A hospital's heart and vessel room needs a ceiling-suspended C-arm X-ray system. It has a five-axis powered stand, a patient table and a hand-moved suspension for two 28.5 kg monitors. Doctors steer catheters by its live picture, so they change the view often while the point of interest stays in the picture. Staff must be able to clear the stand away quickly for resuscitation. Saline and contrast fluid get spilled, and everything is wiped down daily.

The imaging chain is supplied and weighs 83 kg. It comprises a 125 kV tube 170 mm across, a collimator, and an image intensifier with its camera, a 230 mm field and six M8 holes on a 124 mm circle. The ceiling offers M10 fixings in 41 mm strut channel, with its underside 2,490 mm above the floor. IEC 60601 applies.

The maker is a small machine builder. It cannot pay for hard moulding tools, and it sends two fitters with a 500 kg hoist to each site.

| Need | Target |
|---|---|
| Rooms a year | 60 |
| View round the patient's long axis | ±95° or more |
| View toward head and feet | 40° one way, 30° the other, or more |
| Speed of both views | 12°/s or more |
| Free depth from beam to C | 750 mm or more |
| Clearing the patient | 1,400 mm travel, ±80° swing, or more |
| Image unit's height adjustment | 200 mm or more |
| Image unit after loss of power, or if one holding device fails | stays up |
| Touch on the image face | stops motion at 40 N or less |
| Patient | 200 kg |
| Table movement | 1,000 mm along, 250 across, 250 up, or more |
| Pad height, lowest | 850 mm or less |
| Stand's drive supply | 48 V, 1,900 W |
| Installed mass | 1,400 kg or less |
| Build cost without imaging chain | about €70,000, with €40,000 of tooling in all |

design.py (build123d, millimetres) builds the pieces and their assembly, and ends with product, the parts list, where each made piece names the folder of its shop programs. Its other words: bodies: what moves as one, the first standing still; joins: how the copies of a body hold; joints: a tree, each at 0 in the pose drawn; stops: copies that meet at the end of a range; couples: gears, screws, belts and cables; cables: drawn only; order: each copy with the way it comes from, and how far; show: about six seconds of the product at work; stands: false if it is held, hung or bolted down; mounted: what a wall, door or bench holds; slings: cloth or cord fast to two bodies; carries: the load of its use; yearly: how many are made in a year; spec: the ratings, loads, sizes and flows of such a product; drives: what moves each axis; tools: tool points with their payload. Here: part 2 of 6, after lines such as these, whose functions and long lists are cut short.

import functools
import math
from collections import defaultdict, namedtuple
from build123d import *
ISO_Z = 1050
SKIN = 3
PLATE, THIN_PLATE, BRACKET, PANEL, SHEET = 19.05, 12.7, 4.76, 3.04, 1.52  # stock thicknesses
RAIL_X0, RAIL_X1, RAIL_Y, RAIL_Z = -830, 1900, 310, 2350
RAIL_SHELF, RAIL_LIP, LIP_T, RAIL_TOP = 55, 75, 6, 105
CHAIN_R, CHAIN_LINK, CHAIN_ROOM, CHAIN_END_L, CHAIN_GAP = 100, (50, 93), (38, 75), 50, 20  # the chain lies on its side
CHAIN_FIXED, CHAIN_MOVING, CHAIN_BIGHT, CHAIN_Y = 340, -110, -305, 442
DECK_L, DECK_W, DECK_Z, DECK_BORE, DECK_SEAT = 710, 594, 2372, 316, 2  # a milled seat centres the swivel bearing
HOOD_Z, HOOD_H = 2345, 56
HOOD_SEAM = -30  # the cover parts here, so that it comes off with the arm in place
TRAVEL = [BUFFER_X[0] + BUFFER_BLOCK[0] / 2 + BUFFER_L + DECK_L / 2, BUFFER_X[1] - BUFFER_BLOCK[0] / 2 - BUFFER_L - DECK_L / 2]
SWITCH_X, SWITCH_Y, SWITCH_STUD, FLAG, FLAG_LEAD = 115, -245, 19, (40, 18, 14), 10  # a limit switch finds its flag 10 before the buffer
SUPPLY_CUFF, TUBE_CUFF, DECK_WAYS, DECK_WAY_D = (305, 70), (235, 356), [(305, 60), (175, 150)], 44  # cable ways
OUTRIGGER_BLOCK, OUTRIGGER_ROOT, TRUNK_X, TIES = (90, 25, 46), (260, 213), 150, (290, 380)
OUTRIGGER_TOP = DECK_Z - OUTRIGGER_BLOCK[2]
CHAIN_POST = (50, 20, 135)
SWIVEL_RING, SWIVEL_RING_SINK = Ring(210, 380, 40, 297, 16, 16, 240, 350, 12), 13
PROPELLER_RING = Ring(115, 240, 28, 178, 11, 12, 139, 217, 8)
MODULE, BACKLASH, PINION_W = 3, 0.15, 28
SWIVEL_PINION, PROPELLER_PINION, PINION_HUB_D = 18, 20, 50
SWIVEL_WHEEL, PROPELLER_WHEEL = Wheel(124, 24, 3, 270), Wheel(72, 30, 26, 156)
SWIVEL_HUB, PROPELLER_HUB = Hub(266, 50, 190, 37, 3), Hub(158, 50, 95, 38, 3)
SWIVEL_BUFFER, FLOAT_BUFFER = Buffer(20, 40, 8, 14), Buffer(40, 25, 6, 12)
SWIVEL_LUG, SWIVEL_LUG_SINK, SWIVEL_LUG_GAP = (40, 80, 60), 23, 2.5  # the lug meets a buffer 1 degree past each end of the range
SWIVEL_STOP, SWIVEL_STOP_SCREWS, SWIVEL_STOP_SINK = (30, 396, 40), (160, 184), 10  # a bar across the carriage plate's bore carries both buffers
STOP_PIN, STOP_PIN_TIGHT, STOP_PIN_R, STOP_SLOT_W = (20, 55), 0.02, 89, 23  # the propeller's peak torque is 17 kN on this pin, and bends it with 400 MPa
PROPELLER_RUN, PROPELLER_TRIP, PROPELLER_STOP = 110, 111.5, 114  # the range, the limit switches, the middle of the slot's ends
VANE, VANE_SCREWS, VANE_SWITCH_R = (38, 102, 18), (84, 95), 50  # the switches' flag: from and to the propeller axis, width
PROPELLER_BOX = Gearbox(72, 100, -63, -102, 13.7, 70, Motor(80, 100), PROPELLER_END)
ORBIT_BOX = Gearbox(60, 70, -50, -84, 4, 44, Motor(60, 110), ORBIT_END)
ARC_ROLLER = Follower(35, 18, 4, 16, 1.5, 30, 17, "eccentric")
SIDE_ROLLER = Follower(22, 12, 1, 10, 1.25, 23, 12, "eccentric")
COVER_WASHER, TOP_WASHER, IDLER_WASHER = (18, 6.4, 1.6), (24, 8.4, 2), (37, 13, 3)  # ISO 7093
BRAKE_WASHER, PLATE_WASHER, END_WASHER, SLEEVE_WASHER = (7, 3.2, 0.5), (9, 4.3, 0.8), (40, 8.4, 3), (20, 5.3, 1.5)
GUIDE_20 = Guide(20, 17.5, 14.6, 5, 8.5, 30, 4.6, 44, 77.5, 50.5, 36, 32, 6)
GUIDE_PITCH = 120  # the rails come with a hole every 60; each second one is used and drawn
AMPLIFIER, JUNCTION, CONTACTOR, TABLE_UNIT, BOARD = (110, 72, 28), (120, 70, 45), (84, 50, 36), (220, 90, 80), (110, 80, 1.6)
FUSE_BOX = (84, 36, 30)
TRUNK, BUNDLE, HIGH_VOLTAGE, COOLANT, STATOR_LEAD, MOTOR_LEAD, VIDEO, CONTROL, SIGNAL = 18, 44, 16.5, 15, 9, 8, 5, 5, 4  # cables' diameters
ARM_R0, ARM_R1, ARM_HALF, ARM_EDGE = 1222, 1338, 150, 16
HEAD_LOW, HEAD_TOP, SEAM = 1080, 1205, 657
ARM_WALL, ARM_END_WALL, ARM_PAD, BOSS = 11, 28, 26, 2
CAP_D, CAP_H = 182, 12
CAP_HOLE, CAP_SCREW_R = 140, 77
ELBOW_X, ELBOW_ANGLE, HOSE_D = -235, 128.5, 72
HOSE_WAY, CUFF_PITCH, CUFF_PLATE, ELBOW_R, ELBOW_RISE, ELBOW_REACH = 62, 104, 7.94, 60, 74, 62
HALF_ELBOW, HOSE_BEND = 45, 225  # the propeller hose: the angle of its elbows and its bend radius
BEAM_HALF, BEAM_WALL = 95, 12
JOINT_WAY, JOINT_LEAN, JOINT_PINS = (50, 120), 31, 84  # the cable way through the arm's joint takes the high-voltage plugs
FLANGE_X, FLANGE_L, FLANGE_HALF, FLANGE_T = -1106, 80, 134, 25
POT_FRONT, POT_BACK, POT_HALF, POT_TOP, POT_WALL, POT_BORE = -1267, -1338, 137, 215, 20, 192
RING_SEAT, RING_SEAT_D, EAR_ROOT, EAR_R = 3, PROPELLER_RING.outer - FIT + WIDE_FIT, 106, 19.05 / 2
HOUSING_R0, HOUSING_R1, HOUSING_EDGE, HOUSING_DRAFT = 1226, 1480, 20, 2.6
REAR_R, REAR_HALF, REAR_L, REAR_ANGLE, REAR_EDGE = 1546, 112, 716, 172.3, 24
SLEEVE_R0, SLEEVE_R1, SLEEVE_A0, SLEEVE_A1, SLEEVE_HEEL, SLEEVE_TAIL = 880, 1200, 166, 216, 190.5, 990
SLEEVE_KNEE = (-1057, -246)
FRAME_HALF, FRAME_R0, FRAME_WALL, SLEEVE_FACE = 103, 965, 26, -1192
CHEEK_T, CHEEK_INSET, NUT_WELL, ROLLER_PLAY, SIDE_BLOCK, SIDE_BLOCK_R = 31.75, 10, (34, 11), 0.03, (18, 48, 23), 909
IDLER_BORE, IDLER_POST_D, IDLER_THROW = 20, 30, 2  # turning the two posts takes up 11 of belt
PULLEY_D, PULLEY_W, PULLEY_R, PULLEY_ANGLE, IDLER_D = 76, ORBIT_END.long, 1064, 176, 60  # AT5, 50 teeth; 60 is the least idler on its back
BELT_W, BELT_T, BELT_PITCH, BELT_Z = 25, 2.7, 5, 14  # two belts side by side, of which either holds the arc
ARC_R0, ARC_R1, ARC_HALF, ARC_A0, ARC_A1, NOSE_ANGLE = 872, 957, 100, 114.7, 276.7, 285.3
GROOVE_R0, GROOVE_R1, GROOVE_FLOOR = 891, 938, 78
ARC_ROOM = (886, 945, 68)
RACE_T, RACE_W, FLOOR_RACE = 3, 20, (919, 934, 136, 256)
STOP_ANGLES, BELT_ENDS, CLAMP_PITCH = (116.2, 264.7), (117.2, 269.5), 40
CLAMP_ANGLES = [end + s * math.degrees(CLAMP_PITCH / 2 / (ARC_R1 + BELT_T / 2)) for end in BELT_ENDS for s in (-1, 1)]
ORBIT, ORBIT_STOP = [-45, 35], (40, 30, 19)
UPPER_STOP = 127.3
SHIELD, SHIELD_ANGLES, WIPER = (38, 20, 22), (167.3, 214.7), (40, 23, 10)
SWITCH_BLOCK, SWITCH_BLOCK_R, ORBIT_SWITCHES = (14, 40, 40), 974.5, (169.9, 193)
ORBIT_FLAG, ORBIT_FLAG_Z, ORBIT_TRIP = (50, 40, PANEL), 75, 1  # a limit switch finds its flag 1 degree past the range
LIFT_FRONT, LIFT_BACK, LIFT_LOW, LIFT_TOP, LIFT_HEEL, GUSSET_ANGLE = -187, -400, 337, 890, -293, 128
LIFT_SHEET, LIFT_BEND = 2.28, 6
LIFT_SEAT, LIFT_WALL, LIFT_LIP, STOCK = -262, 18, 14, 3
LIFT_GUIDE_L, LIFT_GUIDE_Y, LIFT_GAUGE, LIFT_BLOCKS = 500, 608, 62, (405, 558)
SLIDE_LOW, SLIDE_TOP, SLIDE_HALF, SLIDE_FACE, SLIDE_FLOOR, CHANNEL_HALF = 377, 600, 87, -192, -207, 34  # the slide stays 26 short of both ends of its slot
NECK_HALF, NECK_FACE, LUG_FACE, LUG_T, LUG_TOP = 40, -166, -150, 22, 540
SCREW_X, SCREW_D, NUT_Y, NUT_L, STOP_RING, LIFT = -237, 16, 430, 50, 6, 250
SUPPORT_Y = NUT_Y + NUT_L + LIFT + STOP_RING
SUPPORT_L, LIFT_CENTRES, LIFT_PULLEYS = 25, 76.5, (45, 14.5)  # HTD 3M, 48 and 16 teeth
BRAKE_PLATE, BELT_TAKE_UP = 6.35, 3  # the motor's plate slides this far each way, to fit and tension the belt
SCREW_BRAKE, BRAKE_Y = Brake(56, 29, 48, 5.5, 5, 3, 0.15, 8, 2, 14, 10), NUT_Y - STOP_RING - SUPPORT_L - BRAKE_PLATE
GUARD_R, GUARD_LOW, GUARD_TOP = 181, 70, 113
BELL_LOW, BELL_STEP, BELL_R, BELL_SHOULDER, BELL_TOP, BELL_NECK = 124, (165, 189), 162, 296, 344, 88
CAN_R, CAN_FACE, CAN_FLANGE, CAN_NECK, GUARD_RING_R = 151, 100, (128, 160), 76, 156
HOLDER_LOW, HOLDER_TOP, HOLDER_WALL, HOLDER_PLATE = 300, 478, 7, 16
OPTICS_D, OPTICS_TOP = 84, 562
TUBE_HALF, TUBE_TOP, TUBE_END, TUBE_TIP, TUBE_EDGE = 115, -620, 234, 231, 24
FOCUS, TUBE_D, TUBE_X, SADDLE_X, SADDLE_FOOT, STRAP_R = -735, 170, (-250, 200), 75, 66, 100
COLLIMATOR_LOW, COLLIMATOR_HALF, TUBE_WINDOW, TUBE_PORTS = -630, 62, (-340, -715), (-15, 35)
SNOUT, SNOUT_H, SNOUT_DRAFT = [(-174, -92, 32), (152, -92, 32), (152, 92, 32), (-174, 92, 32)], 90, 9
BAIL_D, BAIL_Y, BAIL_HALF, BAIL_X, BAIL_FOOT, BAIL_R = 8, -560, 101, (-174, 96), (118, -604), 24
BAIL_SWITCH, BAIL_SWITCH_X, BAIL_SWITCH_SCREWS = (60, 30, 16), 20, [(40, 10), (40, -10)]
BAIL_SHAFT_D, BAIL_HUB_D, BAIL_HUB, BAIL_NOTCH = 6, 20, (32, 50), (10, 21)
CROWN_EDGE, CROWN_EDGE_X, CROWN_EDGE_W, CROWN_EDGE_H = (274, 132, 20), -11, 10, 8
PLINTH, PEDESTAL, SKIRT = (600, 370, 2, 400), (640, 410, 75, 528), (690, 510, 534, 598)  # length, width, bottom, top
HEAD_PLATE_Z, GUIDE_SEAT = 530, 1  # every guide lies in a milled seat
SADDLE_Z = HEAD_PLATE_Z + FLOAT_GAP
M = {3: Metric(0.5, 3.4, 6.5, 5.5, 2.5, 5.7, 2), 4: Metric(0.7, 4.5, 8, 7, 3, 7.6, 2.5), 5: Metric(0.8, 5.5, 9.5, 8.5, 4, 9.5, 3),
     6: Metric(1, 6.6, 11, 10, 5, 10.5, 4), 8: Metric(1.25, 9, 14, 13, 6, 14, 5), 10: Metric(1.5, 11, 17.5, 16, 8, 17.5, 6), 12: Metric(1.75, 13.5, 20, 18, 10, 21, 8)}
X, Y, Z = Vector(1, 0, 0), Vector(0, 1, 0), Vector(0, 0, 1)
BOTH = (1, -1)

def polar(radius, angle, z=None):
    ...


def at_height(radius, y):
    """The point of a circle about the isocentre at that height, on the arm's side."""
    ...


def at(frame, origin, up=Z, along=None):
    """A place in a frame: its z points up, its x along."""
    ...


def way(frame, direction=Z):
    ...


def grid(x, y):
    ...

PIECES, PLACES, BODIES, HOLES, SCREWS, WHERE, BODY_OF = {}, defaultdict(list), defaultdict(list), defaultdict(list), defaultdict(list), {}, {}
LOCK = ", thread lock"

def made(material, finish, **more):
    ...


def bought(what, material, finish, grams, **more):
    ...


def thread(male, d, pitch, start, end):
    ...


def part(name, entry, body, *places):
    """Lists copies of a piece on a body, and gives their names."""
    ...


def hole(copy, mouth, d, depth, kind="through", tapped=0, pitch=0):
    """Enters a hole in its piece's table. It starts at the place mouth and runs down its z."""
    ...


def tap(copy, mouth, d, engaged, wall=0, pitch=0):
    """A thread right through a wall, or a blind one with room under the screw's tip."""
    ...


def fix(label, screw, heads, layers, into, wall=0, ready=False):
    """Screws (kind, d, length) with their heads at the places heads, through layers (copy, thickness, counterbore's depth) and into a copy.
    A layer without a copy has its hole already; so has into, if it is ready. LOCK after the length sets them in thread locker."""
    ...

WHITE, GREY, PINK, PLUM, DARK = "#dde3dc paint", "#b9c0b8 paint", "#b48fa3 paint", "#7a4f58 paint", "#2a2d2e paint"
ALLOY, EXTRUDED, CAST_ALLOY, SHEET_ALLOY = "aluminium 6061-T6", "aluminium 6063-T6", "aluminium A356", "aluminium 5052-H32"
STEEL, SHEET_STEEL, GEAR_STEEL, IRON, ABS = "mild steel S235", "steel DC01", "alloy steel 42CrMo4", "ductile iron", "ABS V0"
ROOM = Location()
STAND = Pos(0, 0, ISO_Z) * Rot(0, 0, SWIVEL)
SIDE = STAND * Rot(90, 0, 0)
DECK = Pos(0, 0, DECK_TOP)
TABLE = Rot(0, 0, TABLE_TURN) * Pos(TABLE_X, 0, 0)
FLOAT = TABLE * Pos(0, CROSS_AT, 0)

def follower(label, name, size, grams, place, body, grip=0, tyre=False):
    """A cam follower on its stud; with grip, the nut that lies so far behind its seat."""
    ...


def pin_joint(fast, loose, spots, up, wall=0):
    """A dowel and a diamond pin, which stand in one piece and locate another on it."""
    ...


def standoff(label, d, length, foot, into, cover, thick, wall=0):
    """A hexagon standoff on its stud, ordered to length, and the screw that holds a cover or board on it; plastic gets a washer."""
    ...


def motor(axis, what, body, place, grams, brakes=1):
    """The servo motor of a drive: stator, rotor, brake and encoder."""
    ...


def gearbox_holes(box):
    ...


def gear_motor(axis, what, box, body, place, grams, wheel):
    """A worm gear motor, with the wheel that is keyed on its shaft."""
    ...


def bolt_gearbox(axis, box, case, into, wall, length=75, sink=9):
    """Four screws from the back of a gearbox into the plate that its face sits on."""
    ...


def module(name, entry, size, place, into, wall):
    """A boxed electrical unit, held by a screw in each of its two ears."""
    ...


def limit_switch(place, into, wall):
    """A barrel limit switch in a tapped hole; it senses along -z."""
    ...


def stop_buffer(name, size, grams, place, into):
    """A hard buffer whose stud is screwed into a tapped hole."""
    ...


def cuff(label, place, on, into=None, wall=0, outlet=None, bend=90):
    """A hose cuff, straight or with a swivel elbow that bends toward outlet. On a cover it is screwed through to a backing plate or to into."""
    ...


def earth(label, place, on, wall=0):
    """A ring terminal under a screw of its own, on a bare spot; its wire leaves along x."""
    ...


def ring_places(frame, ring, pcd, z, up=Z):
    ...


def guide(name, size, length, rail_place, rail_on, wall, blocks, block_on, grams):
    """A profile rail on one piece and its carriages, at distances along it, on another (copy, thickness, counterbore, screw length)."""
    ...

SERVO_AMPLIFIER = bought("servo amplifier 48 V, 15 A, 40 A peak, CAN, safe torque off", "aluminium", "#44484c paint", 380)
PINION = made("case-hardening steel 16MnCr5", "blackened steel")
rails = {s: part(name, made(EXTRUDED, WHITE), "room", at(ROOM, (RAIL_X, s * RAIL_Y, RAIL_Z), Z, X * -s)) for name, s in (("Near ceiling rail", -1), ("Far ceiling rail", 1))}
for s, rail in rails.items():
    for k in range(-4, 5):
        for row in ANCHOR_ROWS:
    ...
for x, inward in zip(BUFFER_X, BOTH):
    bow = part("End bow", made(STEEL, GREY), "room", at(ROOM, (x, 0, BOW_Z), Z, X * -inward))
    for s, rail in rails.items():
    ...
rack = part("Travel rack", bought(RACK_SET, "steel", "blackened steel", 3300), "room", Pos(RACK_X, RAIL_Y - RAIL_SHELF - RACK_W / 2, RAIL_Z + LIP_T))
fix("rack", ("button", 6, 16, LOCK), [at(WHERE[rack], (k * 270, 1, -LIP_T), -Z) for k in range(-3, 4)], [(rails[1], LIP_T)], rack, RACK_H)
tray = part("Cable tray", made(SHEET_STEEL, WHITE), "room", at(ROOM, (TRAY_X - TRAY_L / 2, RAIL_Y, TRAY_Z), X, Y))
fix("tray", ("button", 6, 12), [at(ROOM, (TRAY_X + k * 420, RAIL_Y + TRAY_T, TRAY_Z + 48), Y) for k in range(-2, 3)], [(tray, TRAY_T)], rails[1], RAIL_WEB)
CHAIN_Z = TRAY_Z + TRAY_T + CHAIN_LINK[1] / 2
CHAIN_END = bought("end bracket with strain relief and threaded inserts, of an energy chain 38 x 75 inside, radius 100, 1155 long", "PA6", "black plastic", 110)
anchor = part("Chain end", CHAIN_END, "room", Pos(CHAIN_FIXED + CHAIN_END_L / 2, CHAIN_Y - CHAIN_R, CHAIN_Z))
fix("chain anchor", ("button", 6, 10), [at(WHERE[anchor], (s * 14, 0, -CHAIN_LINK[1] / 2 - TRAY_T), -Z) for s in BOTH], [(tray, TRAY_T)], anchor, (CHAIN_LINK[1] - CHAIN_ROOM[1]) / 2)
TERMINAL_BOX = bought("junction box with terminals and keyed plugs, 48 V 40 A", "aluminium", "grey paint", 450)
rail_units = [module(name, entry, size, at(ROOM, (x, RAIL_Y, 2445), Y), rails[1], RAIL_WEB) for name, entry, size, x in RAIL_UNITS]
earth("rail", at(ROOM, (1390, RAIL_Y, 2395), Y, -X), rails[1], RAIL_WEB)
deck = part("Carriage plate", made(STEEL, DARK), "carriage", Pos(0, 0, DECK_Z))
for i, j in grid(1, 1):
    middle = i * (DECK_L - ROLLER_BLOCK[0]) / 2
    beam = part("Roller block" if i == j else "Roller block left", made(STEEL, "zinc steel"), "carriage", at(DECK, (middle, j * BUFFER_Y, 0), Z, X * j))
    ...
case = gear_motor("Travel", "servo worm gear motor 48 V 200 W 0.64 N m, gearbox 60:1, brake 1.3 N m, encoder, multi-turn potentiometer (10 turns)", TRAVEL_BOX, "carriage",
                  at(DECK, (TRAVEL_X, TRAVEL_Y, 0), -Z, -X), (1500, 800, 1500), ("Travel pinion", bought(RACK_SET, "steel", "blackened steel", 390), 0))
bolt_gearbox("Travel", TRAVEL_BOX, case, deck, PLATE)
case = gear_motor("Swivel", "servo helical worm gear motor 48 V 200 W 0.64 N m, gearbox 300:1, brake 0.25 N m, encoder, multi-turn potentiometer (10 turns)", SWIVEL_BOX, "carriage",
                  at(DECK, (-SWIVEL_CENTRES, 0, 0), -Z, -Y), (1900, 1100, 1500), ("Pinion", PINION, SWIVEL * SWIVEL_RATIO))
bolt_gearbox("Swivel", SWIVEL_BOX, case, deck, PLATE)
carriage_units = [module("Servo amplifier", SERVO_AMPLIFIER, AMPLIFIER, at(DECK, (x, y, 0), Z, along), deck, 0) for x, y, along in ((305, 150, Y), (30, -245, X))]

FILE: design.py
carriage_units.append(module("Junction box", TERMINAL_BOX, JUNCTION, at(DECK, (310, -90, 0), Z, Y), deck, 0))
carriage_units.append(module("Carriage fuse box", bought("covered fuse box 58 V 60 A, with two blade fuses of 10 A", "plastic", "black plastic", 80), FUSE_BOX, DECK * Pos(308, -180, 0), deck, 0))
earth("carriage", DECK * Pos(203, -115, 0), deck)
carriage_switches = [limit_switch(DECK * Pos(s * SWITCH_X, SWITCH_Y, 0), deck, PLATE) for s in BOTH]
for end, s in zip(TRAVEL, (-1, 1)):
    flag = part("Limit flag", made(STEEL, "zinc steel"), "room", Pos(end + s * (SWITCH_X - FLAG_LEAD + FLAG[0] / 2), SWITCH_Y, RAIL_Z + LIP_T))
    fix("flags", ("button", 6, 16, LOCK), [at(WHERE[flag], (i * 11, 0, -LIP_T), -Z) for i in BOTH], [(rails[-1], LIP_T)], flag, FLAG[2])
hoods = {s: part(name, made(ABS, WHITE), "carriage", at(ROOM, (0, 0, HOOD_Z), -Z)) for name, s in (("Near carriage cover", -1), ("Far carriage cover", 1))}
for s, hood in hoods.items():
    for x, y in (325, s * 205), (-325, s * 205), (250, HOOD_SEAM + s * 25), (-325, HOOD_SEAM + s * 25):
        standoff("carriage cover", 6, 80, at(ROOM, (x, y, DECK_Z), -Z), deck, hood, SKIN, PLATE)
cuff("carriage supply", at(ROOM, (*SUPPLY_CUFF, HOOD_Z - HOOD_H), -Z, Y), hoods[1])
outrigger = part("Cable outrigger", made(STEEL, WHITE), "carriage", Pos(0, 0, OUTRIGGER_TOP - CUFF_PLATE))
spacer = part("Outrigger block", made(ALLOY, "aluminium"), "carriage", Pos(*OUTRIGGER_ROOT, OUTRIGGER_TOP))
fix("outrigger", ("cap", 8, 70, LOCK), [at(WHERE[spacer], (x, 0, -CUFF_PLATE), -Z) for x in (-32, 0, 32)], [(outrigger, CUFF_PLATE), (spacer, OUTRIGGER_BLOCK[2])], deck, PLATE)
# Both cuffs of the tube hose point away from the arm, so that its bight stands outside the sweep of the arc
cuff("carriage tube", at(WHERE[outrigger], (*TUBE_CUFF, 0), -Z, X), outrigger, wall=CUFF_PLATE, outlet=polar(1, 115, 0))
part("Cable tie", bought("cable tie 4.8 x 200, nylon, 220 N", "pa66", "white plastic", 1.5, flexible=True), "carriage", *(WHERE[outrigger] * Pos(TRUNK_X, y, 0) for y in TIES))
tow = part("Chain end", CHAIN_END, "carriage", Pos(CHAIN_MOVING + CHAIN_END_L / 2, CHAIN_Y + CHAIN_R, CHAIN_Z + 1))
tow_post = part("Chain post", made(ALLOY, "aluminium"), "carriage", Pos(CHAIN_MOVING + CHAIN_END_L / 2, CHAIN_Y + CHAIN_R + CHAIN_GAP + (CHAIN_LINK[0] + CHAIN_POST[1]) / 2, OUTRIGGER_TOP))
fix("chain post", ("cap", 8, 25), [at(WHERE[tow_post], (s * 14, 0, -CUFF_PLATE), -Z) for s in BOTH], [(outrigger, CUFF_PLATE)], tow_post)
for s in BOTH:
    foot = at(WHERE[tow], (s * 14, CHAIN_LINK[0] / 2, 0), Y)
    part("Chain spacer", bought("spacer sleeve 12 x 6.4 x 20", "steel", "zinc steel", 13), "carriage", foot)
    fix("chain tow", ("cap", 6, 45), [foot * Pos(0, 0, CHAIN_GAP + CHAIN_POST[1])], [(tow_post, CHAIN_POST[1]), (None, CHAIN_GAP)], tow, (CHAIN_LINK[0] - CHAIN_ROOM[0]) / 2)

# Swivel
SWIVEL_BEARING = "crossed roller slewing ring 210 x 380 x 40, sealed, counterbored rings, static 281 kN"
ring_z = DECK_Z + DECK_SEAT - SWIVEL_RING.wide
outer = part("Swivel bearing outer ring", bought(SWIVEL_BEARING, "bearing steel", "ground steel", 11895), "carriage", Pos(0, 0, ring_z))
fix("swivel ring", ("cap", 12, 40, LOCK), ring_places(ROOM, SWIVEL_RING, SWIVEL_RING.outer_pcd, ring_z + 12, -Z), [(outer, SWIVEL_RING.wide - 12, 12)], deck, PLATE - DECK_SEAT)
inner = part("Swivel bearing inner ring", bought(SWIVEL_BEARING, "bearing steel", "ground steel", 9405), "arm", STAND * Pos(0, 0, ring_z - ISO_Z))
upper_arm = part("Upper arm", made(IRON, WHITE), "arm", SIDE)
hub = part("Swivel hub", made("steel C45", "blackened steel"), "arm", STAND * Pos(0, 0, HEAD_TOP + BOSS))
wheel = part("Swivel gear", made(GEAR_STEEL, "blackened steel"), "arm", WHERE[hub] * Pos(0, 0, SWIVEL_HUB.long))
heads = ring_places(STAND, SWIVEL_RING, SWIVEL_RING.inner_pcd, DECK_Z + DECK_SEAT - ISO_Z - SWIVEL_RING_SINK)
stack = [(inner, SWIVEL_RING.wide - SWIVEL_RING_SINK, SWIVEL_RING_SINK), (wheel, SWIVEL_WHEEL.face + SWIVEL_WHEEL.land), (hub, SWIVEL_HUB.long)]
fix("swivel hub", ("cap", 12, 130), heads[2:], stack, upper_arm, ARM_PAD)
LUG_TURN = Rot(0, 0, 180 / SWIVEL_RING.holes)
dog = part("Swivel lug", made(STEEL, "zinc steel"), "arm", WHERE[inner] * LUG_TURN * Pos(SWIVEL_RING.inner_pcd / 2, 0, SWIVEL_RING.wide))
grip = SWIVEL_LUG[2] - SWIVEL_LUG_SINK
fix("swivel hub", ("cap", 12, 180), [seat * Pos(0, 0, SWIVEL_RING_SINK + grip) for seat in heads[:2]], [(dog, grip, SWIVEL_LUG_SINK), (None, SWIVEL_RING_SINK), *stack], upper_arm, ARM_PAD)
swivel_stop = part("Swivel stop", made(STEEL, "zinc steel"), "carriage", DECK * LUG_TURN * Pos(-(SWIVEL_LUG[1] + SWIVEL_STOP[0]) / 2 - SWIVEL_LUG_GAP - SWIVEL_BUFFER.long, 0, 0))
grip = SWIVEL_STOP[2] - SWIVEL_STOP_SINK
fix("swivel stop", ("cap", 10, 45, LOCK), [WHERE[swivel_stop] * Pos(0, s * y, grip) for s in BOTH for y in SWIVEL_STOP_SCREWS], [(swivel_stop, grip, SWIVEL_STOP_SINK)], deck, PLATE)
for s in BOTH:
    stop_buffer("Swivel buffer", SWIVEL_BUFFER, 50, at(WHERE[swivel_stop], (SWIVEL_STOP[0] / 2, s * SWIVEL_RING.inner_pcd / 2, SWIVEL_STOP[2] / 2), X), swivel_stop)

# L-arm and drive housing
cap = part("Swivel cap", made("PA12", PINK), "arm", STAND * Pos(0, 0, HEAD_LOW - BOSS))
fix("swivel cap", ("button", 4, 12), [at(WHERE[cap], polar(CAP_SCREW_R, 120 * k, -CAP_H / 2), -Z) for k in range(3)], [(cap, CAP_H / 2, CAP_H / 2)], upper_arm)
ARM_WINDOWS = [(ELBOW_X, (HEAD_LOW + HEAD_TOP) / 2), polar((ARM_R0 + ARM_R1) / 2, ELBOW_ANGLE)]
cuff("arm supply", at(SIDE, (*ARM_WINDOWS[0], -ARM_HALF), -Z), upper_arm, wall=ARM_WALL, outlet=way(SIDE, polar(1, -35, 0)))
cuff("arm tube", at(SIDE, (*ARM_WINDOWS[1], -ARM_HALF), -Z, polar(1, ELBOW_ANGLE - 90, 0)), upper_arm, wall=ARM_WALL)
lower_arm = part("Lower arm", made(IRON, GREY), "arm", SIDE)
fix("arm joint", ("cap", 12, 45, LOCK), [at(SIDE, (FLANGE_X + dx, SEAM - FLANGE_T, s * 116), -Y) for dx in (-20, 0, 20) for s in BOTH], [(lower_arm, FLANGE_T)], upper_arm, ARM_END_WALL)
pin_joint(lower_arm, upper_arm, [(FLANGE_X, SEAM, s * JOINT_PINS) for s in BOTH], Y)
shells = {s: part(name, made(ABS, WHITE), "arm", SIDE) for name, s in (("Near housing shell", 1), ("Far housing shell", -1))}
rear = part("Rear panel", made(ABS, PINK), "arm", at(SIDE, (0, 0, 0), polar(1, REAR_ANGLE, 0), polar(1, REAR_ANGLE - 90, 0)))
PANEL_POST = REAR_R - SKIN - HOUSING_R1 * math.cos(math.radians(HOUSING_DRAFT))
for s, shell in shells.items():
    standoff("housing", 6, 10, at(SIDE, (-1300, -60, s * POT_HALF), Z * s), lower_arm, shell, SKIN, POT_WALL)
    for spot in (-1290, 265), (-1138, 595):
        standoff("housing", 6, 52, at(SIDE, (*spot, s * BEAM_HALF), Z * s), lower_arm, shell, SKIN, BEAM_WALL)
    for angle in REAR_ANGLE - 10, REAR_ANGLE + 10:
        out = polar(math.cos(math.radians(HOUSING_DRAFT)), angle, s * math.sin(math.radians(HOUSING_DRAFT)))
        foot = REAR_R - SKIN - PANEL_POST
        post = part("Panel post", bought("hexagon standoff M5 x 64, female-female", "steel", "zinc steel", 25,
                                         threads=[thread(False, 5, 0.8, 0, 12), thread(False, 5, 0.8, PANEL_POST, 52)]), "arm", at(SIDE, out * foot, out))
        fix(f"panel posts {s}", ("button", 5, 12), [at(SIDE, out * (foot - SKIN), -out)], [(shell, SKIN)], post, ready=True)
        fix("rear panel", ("button", 5, 12), [at(SIDE, out * REAR_R, out)], [(rear, SKIN)], post, ready=True)
HOUSING_FOOT = [at_height(HOUSING_R1, -162), at_height(HOUSING_R0, -210)]
HOUSING = [(*HOUSING_FOOT[0], 28), (*HOUSING_FOOT[1], 28, -HOUSING_R0), (*at_height(HOUSING_R0, 770), 28), (*polar(HOUSING_R1, 158), 28, HOUSING_R1)]
HOUSING_WINDOW = (-1400, 20)
cuff("housing", at(SIDE, (*HOUSING_WINDOW, -ARM_HALF), -Z, Y), shells[-1], outlet=way(SIDE, polar(1, 255, 0)), bend=HALF_ELBOW)
CHASSIS = [(*at_height(1440, 290), 10), (*at_height(1255, 290), 10, -1255), (*at_height(1255, 510), 10), (*at_height(1440, 510), 10, 1440)]
CHASSIS_FACE = BEAM_HALF + BRACKET
chassis = {s: part(name, made(STEEL, "zinc steel"), "arm", SIDE * Pos(0, 0, s * (BEAM_HALF + BRACKET / 2) - BRACKET / 2)) for name, s in (("Relay chassis", 1), ("Amplifier chassis", -1))}
for s, plate in chassis.items():
    fix("chassis", ("button", 6, 16, LOCK), [at(SIDE, (*spot, s * CHASSIS_FACE), Z * s) for spot in ((-1268, 312), (-1200, 490))], [(plate, BRACKET)], lower_arm, BEAM_WALL)
amplifiers = [module("Servo amplifier", SERVO_AMPLIFIER, AMPLIFIER, at(SIDE, (x, y, -CHASSIS_FACE), -Z), chassis[-1], BRACKET) for x, y in ((-1335, 327), (-1315, 400), (-1292, 473))]
ARM_FUSES = (-1235, 533)
fuses = module("Arm fuse box", bought("covered fuse box 58 V 60 A, with blade fuses of 20, 15 and 5 A", "plastic", "black plastic", 85), FUSE_BOX,
               at(SIDE, (*ARM_FUSES, -CHASSIS_FACE), -Z), chassis[-1], BRACKET)
terminals = module("Terminal block", bought("covered terminal block, 48 V 40 A, with signal and earth terminals", "plastic", "grey plastic", 150), CONTACTOR,
                   at(SIDE, (-1290, 470, CHASSIS_FACE)), chassis[1], BRACKET)
TRUNK_WAY = (-1303, 478)
hole(chassis[1], SIDE * Pos(*TRUNK_WAY, CHASSIS_FACE), TRUNK + 8, BRACKET)
earth("arm", at(SIDE, (-1358, 425, CHASSIS_FACE), Z, Y), chassis[1], BRACKET)
board = part("Brake relay board", made("FR4", "green"), "arm", SIDE * Pos(-1330, 362, CHASSIS_FACE + 8))
BOARD_HOLES = grid(BOARD[0] / 2 - 5, BOARD[1] / 2 - 5)
for x, y in BOARD_HOLES:
    standoff("board", 3, 8, WHERE[board] * Pos(x, y, -8), chassis[1], board, BOARD[2], BRACKET)

# Propeller
PIVOT = at(SIDE, (POT_FRONT - RING_SEAT, 0, 0), X, Y)
PROPELLER_BEARING = "crossed roller bearing 115 x 240 x 28, sealed, plain holes in both rings, static 135 kN"
outer = part("Propeller bearing outer ring", bought(PROPELLER_BEARING, "bearing steel", "ground steel", 3971), "arm", PIVOT)
fix("propeller ring", ("cap", 8, 35), ring_places(PIVOT * Rot(0, 0, 15), PROPELLER_RING, PROPELLER_RING.outer_pcd, PROPELLER_RING.wide - 9),
    [(outer, PROPELLER_RING.wide - 9, 9)], lower_arm, POT_WALL - RING_SEAT)
inner = part("Propeller bearing inner ring", bought(PROPELLER_BEARING, "bearing steel", "ground steel", 2829), "sleeve", PIVOT)
sleeve = part("Sleeve frame", made(CAST_ALLOY, WHITE), "sleeve", SIDE)
hub = part("Propeller shaft", made("steel C45", "blackened steel"), "sleeve", at(SIDE, (SLEEVE_FACE, 0, 0), -X, Y))
deep = PROPELLER_WHEEL.face + PROPELLER_WHEEL.land
wheel = part("Propeller gear", made(GEAR_STEEL, "blackened steel"), "sleeve", PIVOT * Pos(0, 0, -deep))
fix("propeller shaft", ("cap", 8, 150), ring_places(PIVOT * Rot(0, 0, 15), PROPELLER_RING, PROPELLER_RING.inner_pcd, -deep, -Z),
    [(wheel, deep), (inner, PROPELLER_RING.wide), (hub, PROPELLER_HUB.long)], sleeve, FRAME_WALL)
GEAR_BACK = at(PIVOT, (0, 0, -deep), -Z)
stop_pin = part("Propeller stop pin", bought("hardened dowel pin 20 m6 x 55, steel, ISO 8734", "bearing steel", "ground steel", 135), "sleeve", GEAR_BACK * Pos(-STOP_PIN_R, 0, -PROPELLER_WHEEL.face))
hole(wheel, GEAR_BACK * Pos(-STOP_PIN_R, 0, 0), STOP_PIN[0], PROPELLER_WHEEL.face, "reamed")
vane = part("Propeller flag", made(STEEL, "zinc steel"), "sleeve", GEAR_BACK * Rot(0, 0, -90))
fix("propeller flag", ("button", 4, 10, LOCK), [WHERE[vane] * Pos(x, 0, PANEL) for x in VANE_SCREWS], [(vane, PANEL)], wheel)
lid = part("Propeller motor plate", made(STEEL, "zinc steel"), "arm", at(SIDE, (POT_BACK, 0, 0), -X, Y))
fix("motor plate", ("cap", 8, 25), [WHERE[lid] * Pos(x, s * (POT_HALF - 10), THIN_PLATE) for x in (-85, 40, 165) for s in BOTH], [(lid, THIN_PLATE)], lower_arm)
pin_joint(lower_arm, lid, [(POT_BACK, -22, s * (POT_HALF - 10)) for s in BOTH], -X, THIN_PLATE)
VANE_EDGE = math.degrees(math.asin(VANE[2] / 2 / VANE_SWITCH_R))
propeller_switches = [limit_switch(WHERE[lid] * Pos(polar(VANE_SWITCH_R, s * (PROPELLER_TRIP + VANE_EDGE) - 90, THIN_PLATE)), lid, THIN_PLATE) for s in BOTH]
PROPELLER_CENTRES, PROPELLER_RATIO = MODULE * (PROPELLER_WHEEL.teeth + PROPELLER_PINION) / 2, PROPELLER_WHEEL.teeth / PROPELLER_PINION
case = gear_motor("Propeller", "servo helical worm gear motor 48 V 600 W 1.9 N m, gearbox 300:1 of size 63, two brakes of 1.3 N m each, encoder, multi-turn potentiometer (10 turns)", PROPELLER_BOX, "arm",
                  at(SIDE, (POT_BACK - THIN_PLATE, PROPELLER_CENTRES, 0), X, -Y), (4900, 2600, 3200), ("Propeller pinion", PINION, 180 / PROPELLER_PINION))
bolt_gearbox("Propeller", PROPELLER_BOX, case, lid, THIN_PLATE, 100, 12)

# Sleeve and orbital drive
SLEEVE = [(*polar(SLEEVE_R0, SLEEVE_A0), 14), (*polar(SLEEVE_R1, SLEEVE_A0), 16, SLEEVE_R1), (*polar(SLEEVE_R1, SLEEVE_HEEL), 20), (*SLEEVE_KNEE, 16, 1300),
          (*polar(SLEEVE_TAIL, SLEEVE_A1), 16), (*polar(SLEEVE_R0, SLEEVE_A1), 14, -SLEEVE_R0)]
DOWELS = [(1060, 167.05), (1033, 200)]
cheeks, SHIELDS = {}, defaultdict(list)

for name, s in ("Near", 1), ("Far", -1):
    cheek = cheeks[s] = part(f"{name} sleeve cheek", made(ALLOY, "anodised aluminium"), "sleeve", SIDE * Pos(0, 0, s * (FRAME_HALF + CHEEK_T / 2) - CHEEK_T / 2))
    cover = part(f"{name} sleeve cover", made(ABS, WHITE), "sleeve", SIDE * Pos(0, 0, s * (FRAME_HALF + 1)))
    face = FRAME_HALF + CHEEK_T
    spots = [(1000, 167.2), (1120, 167.05), (1180, 171.8), (1180, 187.2), (1068, 192.3), (1005, 206.5)]
    fix(f"cheek {s}", ("cap", 8, 40), [at(SIDE, polar(*spot, s * (face - 9)), Z * s) for spot in spots], [(cheek, CHEEK_T - 9, 9)], sleeve)
    pin_joint(sleeve, cheek, [polar(*spot, s * FRAME_HALF) for spot in DOWELS], Z * s, CHEEK_T)
    spots = [(1146, 170), (1146, 189)] + [(912, a) for a in (168, 183, 198.5, 214)]
    seats = [at(SIDE, polar(*spot, s * (face + SKIN)), Z * s) for spot in spots]
    SCREWS[f"sleeve cover {s} washers"] += part("Sleeve cover washer", bought("penny washer 5.3 x 20 x 1.5, zinc steel", "mild steel", WHITE, 3.4), "sleeve", *seats)
    fix(f"sleeve cover {s}", ("button", 5, 12), [seat * Pos(0, 0, SLEEVE_WASHER[2]) for seat in seats], [(None, SLEEVE_WASHER[2]), (cover, SKIN)], cheek)
    play = RACE_T + ARC_ROLLER.d / 2 + ROLLER_PLAY
    for radius, angle in (GROOVE_R1 - play, 170), (GROOVE_R0 + play, 172.8), (GROOVE_R0 + play, 209.2), (GROOVE_R1 - play, 212):
        seat = at(SIDE, polar(radius, angle, s * FRAME_HALF), Z * -s)  # set from outside by its eccentric stud
        follower(f"arc rollers {s}", "Arc roller", ARC_ROLLER, 170, seat, "sleeve", CHEEK_T - NUT_WELL[1])
        hole(cheek, at(seat, (0, 0, -CHEEK_T), -Z), *NUT_WELL, "flat")
        hole(cheek, seat, ARC_ROLLER.thread, CHEEK_T - NUT_WELL[1], "reamed")
    for angle in 177, 205:
        place = at(SIDE, polar(SIDE_BLOCK_R, angle, s * FRAME_HALF), Z * -s, polar(1, angle, 0))
        holder = part("Side roller block", made(STEEL, "zinc steel"), "sleeve", place)
        seat = at(place, (SIDE_BLOCK[0] / 2, 0, FRAME_HALF - GROOVE_FLOOR - SHEET - SIDE_ROLLER.d / 2 - ROLLER_PLAY), X)  # set to the arc's width before the cheek goes on
        follower(holder, "Arc side roller", SIDE_ROLLER, 45, seat, "sleeve", SIDE_BLOCK[0])
        hole(holder, seat, SIDE_ROLLER.thread, SIDE_BLOCK[0], "reamed")
        fix(f"side rollers {s}", ("cap", 6, 35), [at(place, (0, y, 7 - CHEEK_T), -Z) for y in (-17, 17)], [(cheek, CHEEK_T - 7, 7)], holder)
    for angle, mouth in zip(SHIELD_ANGLES, (Y * s, Y * -s)):
        place = at(SIDE, polar((GROOVE_R0 + GROOVE_R1) / 2, angle, s * FRAME_HALF), Z * -s, polar(1, angle, 0))
        shield = part("Groove shield", made(STEEL, "zinc steel"), "sleeve", place)
        fix(f"shields {s}", ("cap", 6, 35), [at(place, (x, 0, 7 - CHEEK_T), -Z) for x in (-10, 10)], [(cheek, CHEEK_T - 7, 7)], shield)
        SHIELDS[s].append((shield, part("Groove wiper", made("rubber NBR", "black rubber"), "sleeve", at(place, mouth * SHIELD[1] / 2 + Z * WIPER[1] / 2, mouth))))
orbit_switches = []
for angle in ORBIT_SWITCHES:
    place = at(SIDE, polar(SWITCH_BLOCK_R, angle, FRAME_HALF), -Z, polar(1, angle, 0))
    holder = part("Switch block", made(ALLOY, "aluminium"), "sleeve", place)
    fix("switch blocks", ("cap", 5, 35), [at(place, (0, y, 7 - CHEEK_T), -Z) for y in (-14, 14)], [(cheeks[1], CHEEK_T - 7, 7)], holder)
    orbit_switches.append(limit_switch(at(place, (SWITCH_BLOCK[0] / 2, 0, FRAME_HALF - ORBIT_FLAG_Z), X), holder, SWITCH_BLOCK[0]))
part("Sleeve keypad", bought("membrane keypad 110 x 90, self-adhesive", "PET", "#74b4cc plastic", 25), "sleeve", SIDE * Pos(-950, -122, FRAME_HALF + CHEEK_T + SKIN))
SLEEVE_INLET, SLEEVE_WINDOW, KEYPAD_WAY = (-1012, -52), (-1020, -170), (-992, -140)
hole("Near sleeve cover-1", SIDE * Pos(*KEYPAD_WAY, face + SKIN), 8, SKIN)
cuff("sleeve out", at(SIDE, (*SLEEVE_WINDOW, -FRAME_HALF - CHEEK_T - SKIN), -Z), cover, cheeks[-1], outlet=way(SIDE, polar(1, -22, 0)))
cuff("sleeve in", at(SIDE, (*SLEEVE_INLET, -FRAME_HALF - CHEEK_T - SKIN), -Z, Y), cover, cheeks[-1], outlet=way(SIDE, polar(1, 260, 0)), bend=HALF_ELBOW)
case = gear_motor("Orbit", "servo worm gear motor 48 V 400 W 1.3 N m, gearbox 50:1, brake 1.3 N m, second brake 1 N m on the worm's free end, encoder, multi-turn potentiometer (10 turns)", ORBIT_BOX, "sleeve",
                  at(SIDE, polar(PULLEY_R, PULLEY_ANGLE, ORBIT_BOX.thick - FRAME_HALF), Z, -Y), (2300, 1300, 2000),
                  ("Orbit pulley", bought("timing pulley AT5, 50 teeth, for two 25 mm belts, bore 25, keyway", "aluminium", "aluminium", 640), 0))
part("Orbit worm brake", bought(PIECES["Orbit gearbox"]["bought"], "steel", "grey steel", 330), "sleeve", at(WHERE[case], (-ORBIT_BOX.half, ORBIT_BOX.offset, -ORBIT_BOX.thick / 2), -X))
fix("Orbit gearbox", ("cap", 8, 75), [WHERE[case] * Pos(x, y, -9) for x, y in gearbox_holes(ORBIT_BOX)], [(case, ORBIT_BOX.thick - 9, 9)], cheeks[-1], CHEEK_T)
earth("sleeve", at(SIDE, (-1062, -20, -FRAME_HALF), Z, -Y), cheeks[-1], CHEEK_T)
LOOP = SIDE * Rot(0, 0, PULLEY_ANGLE)
IDLER_Y, IDLER_W = (PULLEY_D + IDLER_D) / 2 + BELT_T, PULLEY_W + 2
IDLER_POST_L = FRAME_HALF - IDLER_W / 2
IDLER_X = math.sqrt((ARC_R1 + 2 * BELT_T + IDLER_D / 2 + 0.1) ** 2 - IDLER_Y**2)
for k, s in enumerate(BOTH):
    what = "belt idler 60 x 56 on two ball bearings, bore 20"
    place = LOOP * Pos(IDLER_X, s * IDLER_Y, 0)
    post = part("Idler post", made("steel C45", "zinc steel"), "sleeve", place * Pos(0, 0, -FRAME_HALF) * Rot(0, 0, s * 135))
    hole(post, at(WHERE[post], (-IDLER_POST_D / 2, 0, IDLER_POST_L - 12), -X), 5, 6, "blind")  # for a hook spanner
    part("Idler bearing", bought(what, "bearing steel", "ground steel", 170), "sleeve", place)
    part("Idler roller", bought(what, "steel", "bright steel", 650), f"idler {k + 1}", place)
    seat = WHERE[post] * Pos(IDLER_THROW, 0, IDLER_POST_L + IDLER_W)
    hole(post, seat * Pos(0, 0, -1), 12.5, IDLER_POST_L + IDLER_W - 1)
    SCREWS["idlers washers"].append(part("Idler washer", bought("large or penny washer ISO7093 M12, 37 x 3, zinc steel", "mild steel", "zinc steel", 22), "sleeve", seat))
    fix("idlers", ("cap", 12, 160, LOCK), [seat * Pos(0, 0, IDLER_WASHER[2])], [(None, IDLER_POST_L + IDLER_W + IDLER_WASHER[2])], cheeks[-1], CHEEK_T)

# C-arc
arc = part("C-arc", made(ALLOY, WHITE), "arc", SIDE)
for name in "Inner race", "Outer race":
    part(name, made("stainless spring steel 301", "bright steel"), "arc", *(SIDE * Pos(0, 0, s * (GROOVE_FLOOR + RACE_W / 2 + 1)) for s in BOTH))
part("Floor race", made("stainless spring steel 301", "bright steel"), "arc", *(SIDE * Pos(0, 0, s * (GROOVE_FLOOR + SHEET / 2) - SHEET / 2) for s in BOTH))
for s in BOTH:
    for angle in STOP_ANGLES if s > 0 else (*STOP_ANGLES, UPPER_STOP):
        place = at(SIDE, polar((GROOVE_R0 + GROOVE_R1) / 2, angle, s * GROOVE_FLOOR), Z * s, polar(1, angle, 0))
        stop = part("Orbit stop", made(STEEL, "zinc steel"), "arc", place)
        fix("orbit stops", ("button", 6, 30, LOCK), [place * Pos(x, 0, ORBIT_STOP[2]) for x in (-10, 10)], [(stop, ORBIT_STOP[2])], arc, GROOVE_FLOOR - ARC_ROOM[2])
for switch, end, s in zip(ORBIT_SWITCHES, ORBIT[::-1], BOTH):
    angle = switch - end - s * (ORBIT_TRIP + math.degrees(ORBIT_FLAG[0] / 2 / ARC_R1))
    flag = part("Orbit flag", made(STEEL, WHITE), "arc", at(SIDE, polar(ARC_R1, angle, ORBIT_FLAG_Z), polar(1, angle, 0), polar(1, angle + 90, 0)))
    fix("orbit flags", ("button", 4, 10, LOCK), [WHERE[flag] * Pos(0, y, PANEL) for y in (-13, 13)], [(flag, PANEL)], arc)
ORBIT_BELT = "timing belt AT5, 25 wide, open, steel cords, 2900 long"  # only the teeth in the combs are drawn
for s in BOTH:
    part("Orbit belt", bought(ORBIT_BELT, "rubber", "#4a524e rubber", 215, flexible=True), "arc", SIDE * Pos(0, 0, s * BELT_Z))
    part("Orbit belt loop", bought(ORBIT_BELT, "rubber", "#4a524e rubber", 30, flexible=True), "sleeve", LOOP * Pos(0, 0, s * BELT_Z))
CLAMP, COMB_T, COMB_SLOT, COMB_TEETH = (38, 80, 8), 1.21, 3.6, 7  # at each end two clamps keep fourteen teeth of each belt in combs
for angle in CLAMP_ANGLES:
    place = at(SIDE, polar(ARC_R1, angle, 0), polar(1, angle, 0), polar(1, angle + 90, 0))
    comb = part("Belt comb", made("stainless spring steel 301", "bright steel"), "arc", place)
    clamp = part("Belt clamp", made(ALLOY, "anodised aluminium"), "arc", place * Pos(0, 0, COMB_T))
    fix("belt clamps", ("button", 6, 20, LOCK), [WHERE[clamp] * Pos(0, s * 33, CLAMP[2]) for s in BOTH], [(clamp, CLAMP[2]), (comb, COMB_T)], arc, ARC_R1 - ARC_ROOM[1])
nose = part("Arc nose", made("PA12", WHITE), "arc", SIDE * Rot(0, 0, ARC_A1))
fix("nose", ("cap", 5, 20), [at(WHERE[nose], (915, 10, s * 73), Y) for s in BOTH], [(nose, 10, 80)], arc)
ARC_WAY, ARC_WAY_D = 261.5, 25  # cable way from the tube cover into the arc
hole(arc, at(SIDE, polar(ARC_R0, ARC_WAY, 0), polar(-1, ARC_WAY, 0)), ARC_WAY_D, ARC_ROOM[0] - ARC_R0)


def bolt_to_arc(label, screw, angle, into, wall=0):
    """Two screws from inside the arc, put in through access holes in its back."""
    for s in BOTH:
        head = at(SIDE, polar(ARC_ROOM[0], angle, s * 48), polar(1, angle, 0))
        hole(arc, head * Pos(0, 0, ARC_R1 - ARC_ROOM[0]), M[screw[1]].sink, ARC_R1 - ARC_ROOM[1])
        fix(label, screw, [head], [(arc, ARC_ROOM[0] - ARC_R0)], into, wall)


# Intensifier lift
lift = part("Lift frame", made(CAST_ALLOY, WHITE), "arc", SIDE)
for angle in 119.5, 122.5, 125.5:
    bolt_to_arc("lift frame", ("cap", 10, 30, LOCK), angle, lift)
LIFT_INLET = at(SIDE, polar(ARC_R0, 122.5, 0), polar(1, 122.5, 0))  # cable way from the arc into the lift
hole(arc, LIFT_INLET * Rot(180, 0, 0), ARC_WAY_D, ARC_ROOM[0] - ARC_R0)
hole(lift, LIFT_INLET, ARC_WAY_D, 36)
slide = part("Lift slide", made(ALLOY, "grey anodised aluminium"), "intensifier", SIDE)
for s in BOTH:
    tap(lift, at(SIDE, (LIFT_SEAT, LIFT_GUIDE_Y - 2 * GUIDE_PITCH, s * LIFT_GAUGE), X), GUIDE_20.screw, 11)  # the lowest is blind
    guide("Lift", GUIDE_20, LIFT_GUIDE_L, at(SIDE, (LIFT_SEAT, LIFT_GUIDE_Y, s * LIFT_GAUGE), X, Y), lift, LIFT_WALL + 2,
          [y - LIFT_GUIDE_Y for y in LIFT_BLOCKS], (slide, 29.5, 10.5, 35), (2.2, 300))
BALL_SCREW = "ball screw and housed nut 16 x 5, thread 312 long, with safety nut, 13.5 kN"
SPINDLE = at(SIDE, (SCREW_X, 0, 0), Y, X)
part("Lift ball screw", bought(BALL_SCREW, "bearing steel", "bright steel", 500, threads=[thread(True, SCREW_D, 5, NUT_Y - STOP_RING, SUPPORT_Y)]), "lift screw", SPINDLE)
nut = part("Lift ball nut", bought(BALL_SCREW, "bearing steel", "grey steel", 520, threads=[thread(False, SCREW_D, 5, 0, NUT_L)]), "intensifier", SPINDLE * Pos(0, 0, NUT_Y))
fix("ball nut", ("cap", 5, 40), [at(SIDE, (SLIDE_FLOOR + 32, NUT_Y + 22 + y, z), X) for y, z in grid(14, 18)], [(slide, 32, NECK_FACE - SLIDE_FLOOR - 32)], nut)
for name, what, y, bolts in (("Fixed", "ball screw support, fixed, two angular contact bearings 12", SUPPORT_Y, 7.5),
                             ("Floating", "ball screw support, floating, ball bearing 12", NUT_Y - STOP_RING - SUPPORT_L, SUPPORT_L - 7.5)):
    support = part(f"{name} screw support", bought(what, "steel", "blackened steel", 380), "arc", SPINDLE * Pos(0, 0, y))
    part(f"{name} support bearing", bought(what, "bearing steel", "ground steel", 30), "lift screw", SPINDLE * Pos(0, 0, y))
    fix("supports", ("cap", 6, 40), [at(SIDE, (LIFT_SEAT + 27, y + bolts, s * 23), X) for s in BOTH], [(support, 27, 16)], lift, LIFT_WALL + 2)
HOLDING_BRAKE, BRAKE_SEAT = "spring-applied brake 1 N m, 24 V, bore 8, 56 x 29", at(SPINDLE, (0, 0, BRAKE_Y), -Z, Y)
plate = part("Screw brake plate", made(STEEL, "bright steel"), "arc", SPINDLE * Pos(0, 0, BRAKE_Y))
fix("brake plate", ("cap", 4, 12, LOCK), [at(WHERE[plate], (-20.5, s * 26, 0), -Z) for s in BOTH], [(plate, BRAKE_PLATE)], support)
part("Screw brake body", bought(HOLDING_BRAKE, "steel", "zinc steel", 254), "arc", BRAKE_SEAT)
part("Screw brake armature", bought(HOLDING_BRAKE, "steel", "zinc steel", 51), "arc", BRAKE_SEAT)
part("Screw brake disc", bought(HOLDING_BRAKE, "steel", "blackened steel", 25), "lift screw", BRAKE_SEAT)
part("Brake key", bought("square-ended parallel key DIN6885 B 2 x 2 x 8, steel C45", "steel C45", "bright steel", 0.25), "lift screw",
     at(BRAKE_SEAT, (0, SCREW_BRAKE.bore / 2 - 0.6 * SCREW_BRAKE.key, SCREW_BRAKE.hub_l / 2), Y, Z))
for seat in (BRAKE_SEAT * Pos(polar(SCREW_BRAKE.pcd / 2, 90 + 120 * k, SCREW_BRAKE.long)) for k in range(3)):
    SCREWS["screw brake washers"].append(part("Brake washer", {"bought": "ISO7089 M3"}, "arc", seat))
    fix("screw brake", ("cap", 3, 35, LOCK), [seat * Pos(0, 0, BRAKE_WASHER[2])], [(None, SCREW_BRAKE.long + BRAKE_WASHER[2])], plate, BRAKE_PLATE)
part("Lift stop ring", made("rubber NBR", "black rubber"), "arc", SPINDLE * Pos(0, 0, NUT_Y - STOP_RING), SPINDLE * Pos(0, 0, SUPPORT_Y - STOP_RING))
MOTOR_PLATE = SPINDLE * Pos(0, 0, SUPPORT_Y + SUPPORT_L)
part("Screw lock nut", {"bought": "ISO4035 M12x1"}, "lift screw", MOTOR_PLATE)
PIECES["Lift ball screw"]["threads"].append(thread(True, 12, 1, SUPPORT_Y + SUPPORT_L - 2, SUPPORT_Y + SUPPORT_L + 9))
plate = part("Lift motor plate", made(STEEL, "zinc steel"), "arc", MOTOR_PLATE)
PLATE_SLOTS = [(x, s * 23) for x in (-17, 11) for s in BOTH]
for spot in PLATE_SLOTS:
    SCREWS["lift motor plate washers"].append(part("Plate washer", {"bought": "ISO7089 M4"}, "arc", MOTOR_PLATE * Pos(*spot, BRACKET)))
    fix("lift motor plate", ("cap", 4, 12, LOCK), [MOTOR_PLATE * Pos(*spot, BRACKET + PLATE_WASHER[2])], [(None, BRACKET + PLATE_WASHER[2])], "Fixed screw support-1")
motor("Lift", "servo motor 48 V 100 W 0.32 N m, brake 0.5 N m, absolute encoder", "arc", at(MOTOR_PLATE, (-LIFT_CENTRES, 0, 0), Z, Y), 720)
fix("lift motor", ("cap", 4, 10, LOCK), [at(MOTOR_PLATE, (x - LIFT_CENTRES, y, -5), -Z) for x, y in grid(20, 20)], [("Lift motor stator-1", 5)], plate, BRACKET)
for name, teeth, body, x, bore in ("Screw pulley", 48, "lift screw", 0, 10), ("Motor pulley", 16, "lift rotor", -LIFT_CENTRES, 8):
    pulley = part(name, bought(f"timing pulley HTD 3M, {teeth} teeth, 9 mm belt, bore {bore}", "aluminium", "aluminium", teeth), body, MOTOR_PLATE * Pos(x, 0, 10))
    seat = at(WHERE[pulley], (0, -bore / 2 - 4.5, 4), -Y)
    hole(pulley, seat * Pos(0, 0, 0.5), 4, 4.5, "through", 4.5)
    SCREWS[name].append(part("Set screw M4x5" + LOCK, {"bought": "ISO4026 M4x5"}, body, seat))
part("Lift belt", bought("timing belt HTD 3M, 9 wide, endless, 252 long, 84 teeth", "rubber", "black rubber", 7, flexible=True), "arc", MOTOR_PLATE * Pos(0, 0, 20))
BELLOWS_X, BELLOWS_FOLDS = (-205, -192), 20  # they close the slot over and under the slide
bellows = [part(name, bought("flat pleated way cover 96 x 13, 26 to 276 long" + side, "fabric", "grey fabric", 40, flexible=True), "arc", SIDE)
           for name, side in (("Lift bellows", ""), ("Lower lift bellows", ", lower"))]
COVER_BAR = (14, 26, 64)
for name, s in ("Near", 1), ("Far", -1):
    wrap = part(f"{name} lift cover", made(SHEET_ALLOY, WHITE), "arc", STAND * Pos(0, 0, LIFT_LOW))
    for y in 419, 731:
        place = at(SIDE, (LIFT_SEAT, y, s * (FRAME_HALF - 7)), X, Z * s)
        bar = part("Cover bar", made(ALLOY, "aluminium"), "arc", place)
        fix("cover bars", ("cap", 6, 80), [place * Pos(0, 12, COVER_BAR[2])], [(bar, COVER_BAR[2])], lift, LIFT_WALL + 2)
        fix("lift cover", ("button", 5, 12), [at(place, (7 + LIFT_SHEET, 0, 56), X)], [(wrap, LIFT_SHEET)], bar, 14)
    fix("lift cover", ("button", 5, 12), [at(SIDE, (-350, 868, s * (FRAME_HALF + LIFT_SHEET)), Z * s)], [(wrap, LIFT_SHEET)], lift)
    gusset = part("Gusset cover", made(SHEET_ALLOY, WHITE), "arc", SIDE * Pos(0, 0, s * (FRAME_HALF + LIFT_SHEET / 2) - LIFT_SHEET / 2))
    fix("gussets", ("button", 5, 12), [at(SIDE, (x, y, s * (FRAME_HALF + LIFT_SHEET)), Z * s) for x, y in ((-412, 748), (-440, 732), (-516, 678), (-414, 532))], [(gusset, LIFT_SHEET)], lift)

# Intensifier and camera
holder = part("Intensifier holder", made(CAST_ALLOY, WHITE), "intensifier", STAND)
fix("holder", ("cap", 8, 40), [at(SIDE, (LUG_FACE + LUG_T, 512 + y, z), X) for y, z in grid(16, 25)], [(holder, LUG_T)], slide)
INTENSIFIER = "X-ray image intensifier, 230 mm field, shielded, with 24 V supply and tandem optics"
can = part("Image intensifier", bought(INTENSIFIER, "steel", "dark grey paint", 31000), "intensifier", STAND)
optics = part("Tandem optics", bought(INTENSIFIER, "aluminium", "black paint", 1800), "intensifier", STAND)
weight = part("Trim weight", made(STEEL, "zinc steel"), "intensifier", STAND * Pos(0, 0, HOLDER_TOP))
fix("intensifier", ("cap", 8, 40), [STAND * Pos(polar(62, 60 * k, HOLDER_TOP + THIN_PLATE)) for k in range(6)], [(weight, THIN_PLATE), (holder, HOLDER_PLATE)], can)
earth("intensifier", at(WHERE[weight], (-90, 0, THIN_PLATE), Z, Y), weight, THIN_PLATE)
part("Scatter grid", bought("anti-scatter grid 10:1, focused at 900 mm, 276 across", "aluminium", "light grey paint", 650), "intensifier", STAND * Pos(0, 0, CAN_FACE))
keeper = part("Grid ring", made(SHEET_ALLOY, WHITE), "intensifier", STAND * Pos(0, 0, CAN_FACE - LIFT_SHEET))
fix("grid ring", ("button", 4, 8), [at(STAND, polar(145.5, 45 + 90 * k, CAN_FACE - LIFT_SHEET), -Z) for k in range(4)], [(keeper, LIFT_SHEET)], can)
bell = part("Intensifier cover", made(ABS, WHITE), "intensifier", STAND)
BELL_LEAN = math.tan(math.radians(HOUSING_DRAFT))
fix("intensifier cover", ("button", 4, 12), [at(STAND, polar(GUARD_R - 20 * BELL_LEAN, a, BELL_LOW + 20), polar(1, a, BELL_LEAN)) for a in (-60, 60, 180)], [(bell, SKIN)], can)

BELL_WAY = at(STAND, polar(BELL_R - (205 - BELL_STEP[1]) * BELL_LEAN, 70, 205), polar(1, 70, BELL_LEAN))
hole(bell, BELL_WAY, 14, SKIN)
part("Guard switch ring", bought("pressure-sensitive safety edge, ring 350 across, trips at 30 N within 2 mm, two normally closed channels", "rubber EPDM", "black rubber", 420), "intensifier", STAND)
# The guard's radiolucent face covers the whole field and rests on the ring alone; it gives 11 before anything rigid is met, and the lift stops within 8.
# Self-adhesive hook-and-loop tape holds it on the ring, so that it comes off for a change of grid
part("Collision guard", made(ABS, WHITE), "intensifier", at(STAND, (0, 0, GUARD_TOP), -Z))
cap = part("Optics cover", made("PA12", WHITE), "intensifier", STAND * Pos(0, 0, HOLDER_TOP))
CAMERA_WAY = (-122, 60)
hole(holder, STAND * Pos(*CAMERA_WAY, HOLDER_TOP), 18, HOLDER_PLATE)
hole(cap, STAND * Pos(*CAMERA_WAY, OPTICS_TOP), 14, SKIN)
CAMERA = "CCD camera 1024 x 1024 with iris, 24 V 12 W"
camera = part("Camera", bought(CAMERA, "aluminium", "#d6d8cc paint", 2100), "intensifier", STAND * Pos(0, 0, OPTICS_TOP))
part("Camera plug", bought(CAMERA, "plastic", "black plastic", 90), "intensifier", STAND * Pos(0, 0, OPTICS_TOP))
fix("camera", ("cap", 5, 30), [WHERE[camera] * Pos(0, s * 33, 18) for s in BOTH], [(camera, 18, 125), (cap, SKIN)], optics)

# X-ray tube and collimator
tube = part("X-ray tube", bought("rotating-anode X-ray tube assembly 125 kV 80 kW, oil-cooled, lead-lined, with thermal switch", "aluminium", "#c9c3a8 paint", 36000), "arc", STAND * Pos(0, 0, FOCUS))
tube_shells = {s: part(name, made(ABS, WHITE), "arc", SIDE) for name, s in (("Near tube cover", 1), ("Far tube cover", -1))}
SADDLE_ANGLE = math.degrees(math.asin(SADDLE_X / ARC_R0))
for i in BOTH:
    place = at(SIDE, (i * (SADDLE_X - PLATE / 2), FOCUS, 0), X * i, Z * -i)
    saddle = part("Tube saddle", made(ALLOY, "aluminium"), "arc", place)
    strap = part("Tube clamp", made(ALLOY, "aluminium"), "arc", place)
    bolt_to_arc("saddles", ("cap", 8, 30, LOCK), 270 + i * SADDLE_ANGLE, saddle)
    fix("tube clamps", ("cap", 8, 60), [at(SIDE, (i * SADDLE_X, FOCUS + 45, s * 99), Y) for s in BOTH], [(strap, 44), (None, 2)], saddle)
    for s, shell in tube_shells.items():
        fix("tube covers", ("button", 5, 12), [at(SIDE, (i * SADDLE_X, FOCUS - 40, s * TUBE_HALF), Z * s)], [(shell, SKIN)], saddle)
earth("arc", at(SIDE, (-SADDLE_X - PLATE / 2, FOCUS - 60, -95), -X, Y), saddle)
part("Tube cover seal", bought("rubber cord 10, cut to length", "rubber EPDM", "#8d8158 rubber", 70), "arc", *(SIDE * Pos(0, 0, s * 97.5) for s in BOTH))
cuff("tube", at(SIDE, (*TUBE_WINDOW, -TUBE_HALF), -Z), tube_shells[-1], outlet=way(SIDE, polar(1, 260, 0)))
tube_guard = part("Tube guard", bought("pressure-sensitive safety edge 220 x 48 x 50, shaped to the tube cover's end, trips within 5 mm, gives 30 mm, two normally closed channels", "rubber EPDM", "grey rubber", 180), "arc", SIDE)
TUBE_GUARD_WAY = at(SIDE, polar(840.5, 232.2, 20), polar(1, 144, 0.045))
hole(tube_shells[1], TUBE_GUARD_WAY, 5, SKIN)
collimator = part("Collimator", bought("motorised collimator with shaped filters and its board, 24 V", "aluminium", "dark grey paint", 11000), "arc", STAND * Pos(0, 0, COLLIMATOR_LOW))
COLLIMATOR_H = TUBE_TOP + SNOUT_H - SKIN - COLLIMATOR_LOW
fix("collimator", ("cap", 6, 30), [WHERE[collimator] * Pos(x, y, 20) for x, y in grid(32, 32)], [(collimator, 20, COLLIMATOR_H - 20)], tube)
snout = part("Collimator cover", made(ABS, WHITE), "arc", STAND * Pos(0, 0, TUBE_TOP))
fix("collimator cover", ("button", 5, 12), [WHERE[snout] * Pos(x - 10, y, SNOUT_H) for x, y in grid(100, 45)], [(snout, SKIN)], collimator)
crown = part("Collimator guard", bought("pressure-sensitive safety edge, self-adhesive frame 274 x 132, two normally closed channels", "rubber EPDM", "grey rubber", 60), "arc",
             WHERE[snout] * Pos(CROWN_EDGE_X, 0, SNOUT_H))
CROWN_WAY = (0, (CROWN_EDGE[1] - CROWN_EDGE_W) / 2 - 2)
hole(snout, WHERE[crown] * Pos(*CROWN_WAY, 0), 5, SKIN)
BAIL_LEG = (Vector(BAIL_X[1], BAIL_Y) - Vector(*BAIL_FOOT)).normalized()
LEVER_SWITCH = "rotary lever limit switch 60 x 30 x 16, rod clamp set to any angle, sprung to its middle with 0.2 N m, trips at 3 degrees, two normally closed channels"
for s in BOTH:
    seat = at(SIDE, (*BAIL_FOOT, s * COLLIMATOR_HALF), Z * s, -X)
    switch = part("Bail switch", bought(LEVER_SWITCH, "zinc", "black paint", 90), "arc", seat)
    fix("bail switches", ("cap", 4, 20, LOCK), [seat * Pos(*spot, BAIL_SWITCH[2] - 4) for spot in BAIL_SWITCH_SCREWS], [(switch, BAIL_SWITCH[2] - 4, 4)], collimator)
    lever = part("Bail switch head", bought(LEVER_SWITCH, "zinc", "#8a8f84 paint", 35), "arc", at(SIDE, (*BAIL_FOOT, s * COLLIMATOR_HALF), Z * s, BAIL_LEG))
    clamp = at(WHERE[lever], (0, BAIL_HUB_D / 2, BAIL_HALF - COLLIMATOR_HALF), Y)
    tap(lever, clamp, 4, 6, 6.5)
    SCREWS["bail"].append(part("Set screw M4x6" + LOCK, {"bought": "ISO4026 M4x6"}, "arc", clamp))
part("Guard bail", made(SHEET_ALLOY, "#8a8f84 paint"), "arc", SIDE)

# Table: pedestal and lift
base = part("Table base plate", made(STEEL, DARK), "room", TABLE)
for x, y in grid(240, 140):
    hole(base, TABLE * Pos(x, y, PLATE), 22, PLATE)  # M20 floor anchors
COLUMN = "linear actuator, telescopic column with 24 V 300 W motor, 6 kN, 300 stroke, section 320 x 250, 6 kN m moving and 12 kN m at rest, lead screw with safety nut, brake and encoder"
column = part("Table column", bought(COLUMN, "aluminium", "anodised aluminium", 25000), "room", TABLE * Pos(0, 0, PLATE))
ram = part("Table column ram", bought(COLUMN, "aluminium", "anodised aluminium", 19000), "table head", TABLE * Pos(0, 0, HEAD_PLATE_Z - PLATE))
fix("column foot", ("cap", 12, 30), [TABLE * Pos(x, y, PLATE + 14) for x, y in grid(180, 125) + grid(180, 42)], [(column, 14)], base, PLATE)
table_units = [module("Table control unit", bought("table control unit 230 V to 24 V 400 W, column driver with safe torque off, brake outputs, scale inputs, CAN, fuse", "steel", "grey paint", 2200),
                      TABLE_UNIT, at(TABLE, (248, 0, PLATE), Z, Y), base, 0),
               module("Table contactor", bought("enclosed DC contactor 24 V 25 A, coil 24 V, mirror contact", "plastic", "grey plastic", 260), CONTACTOR, at(TABLE, (-248, -60, PLATE), Z, Y), base, 0)]
earth("table", at(TABLE, (140, -168, PLATE)), base)
head = part("Table head plate", made(STEEL, GREY), "table head", TABLE * Pos(0, 0, HEAD_PLATE_Z - PLATE))
fix("column head", ("cap", 10, 25, LOCK), [TABLE * Pos(x, y, HEAD_PLATE_Z - 10.5) for x, y in grid(140, 105) + grid(140, 40)], [(head, PLATE - 10.5, 10.5)], ram, 18)
saddle = part("Table saddle", made(STEEL, GREY), "table saddle", FLOAT * Pos(0, 0, SADDLE_Z))
for name, finish, frame, size, into, z in (("Plinth half", PLUM, TABLE, PLINTH, base, PLATE / 2), ("Pedestal cover", GREY, TABLE, PEDESTAL, head, HEAD_PLATE_Z - PLATE / 2),
                                           ("Saddle skirt", GREY, FLOAT, SKIRT, saddle, SADDLE_Z + PLATE / 2)):
    for turn in 0, 180:
        half = part(name, made(SHEET_STEEL, finish), BODY_OF[into], frame * Rot(0, 0, turn) * Pos(0, 0, size[2]))
        heads = [at(frame * Rot(0, 0, turn), (s * size[0] / 2, -y, z), X * s) for s in BOTH for y in (25, 125)]
        fix(name, ("button", 5, 12), heads, [(half, SHEET)], into)
PLINTH_WAY, HEAD_WAY, SADDLE_WAY = (215, 45), (-215, 0), (-160, -55)  # cable ways
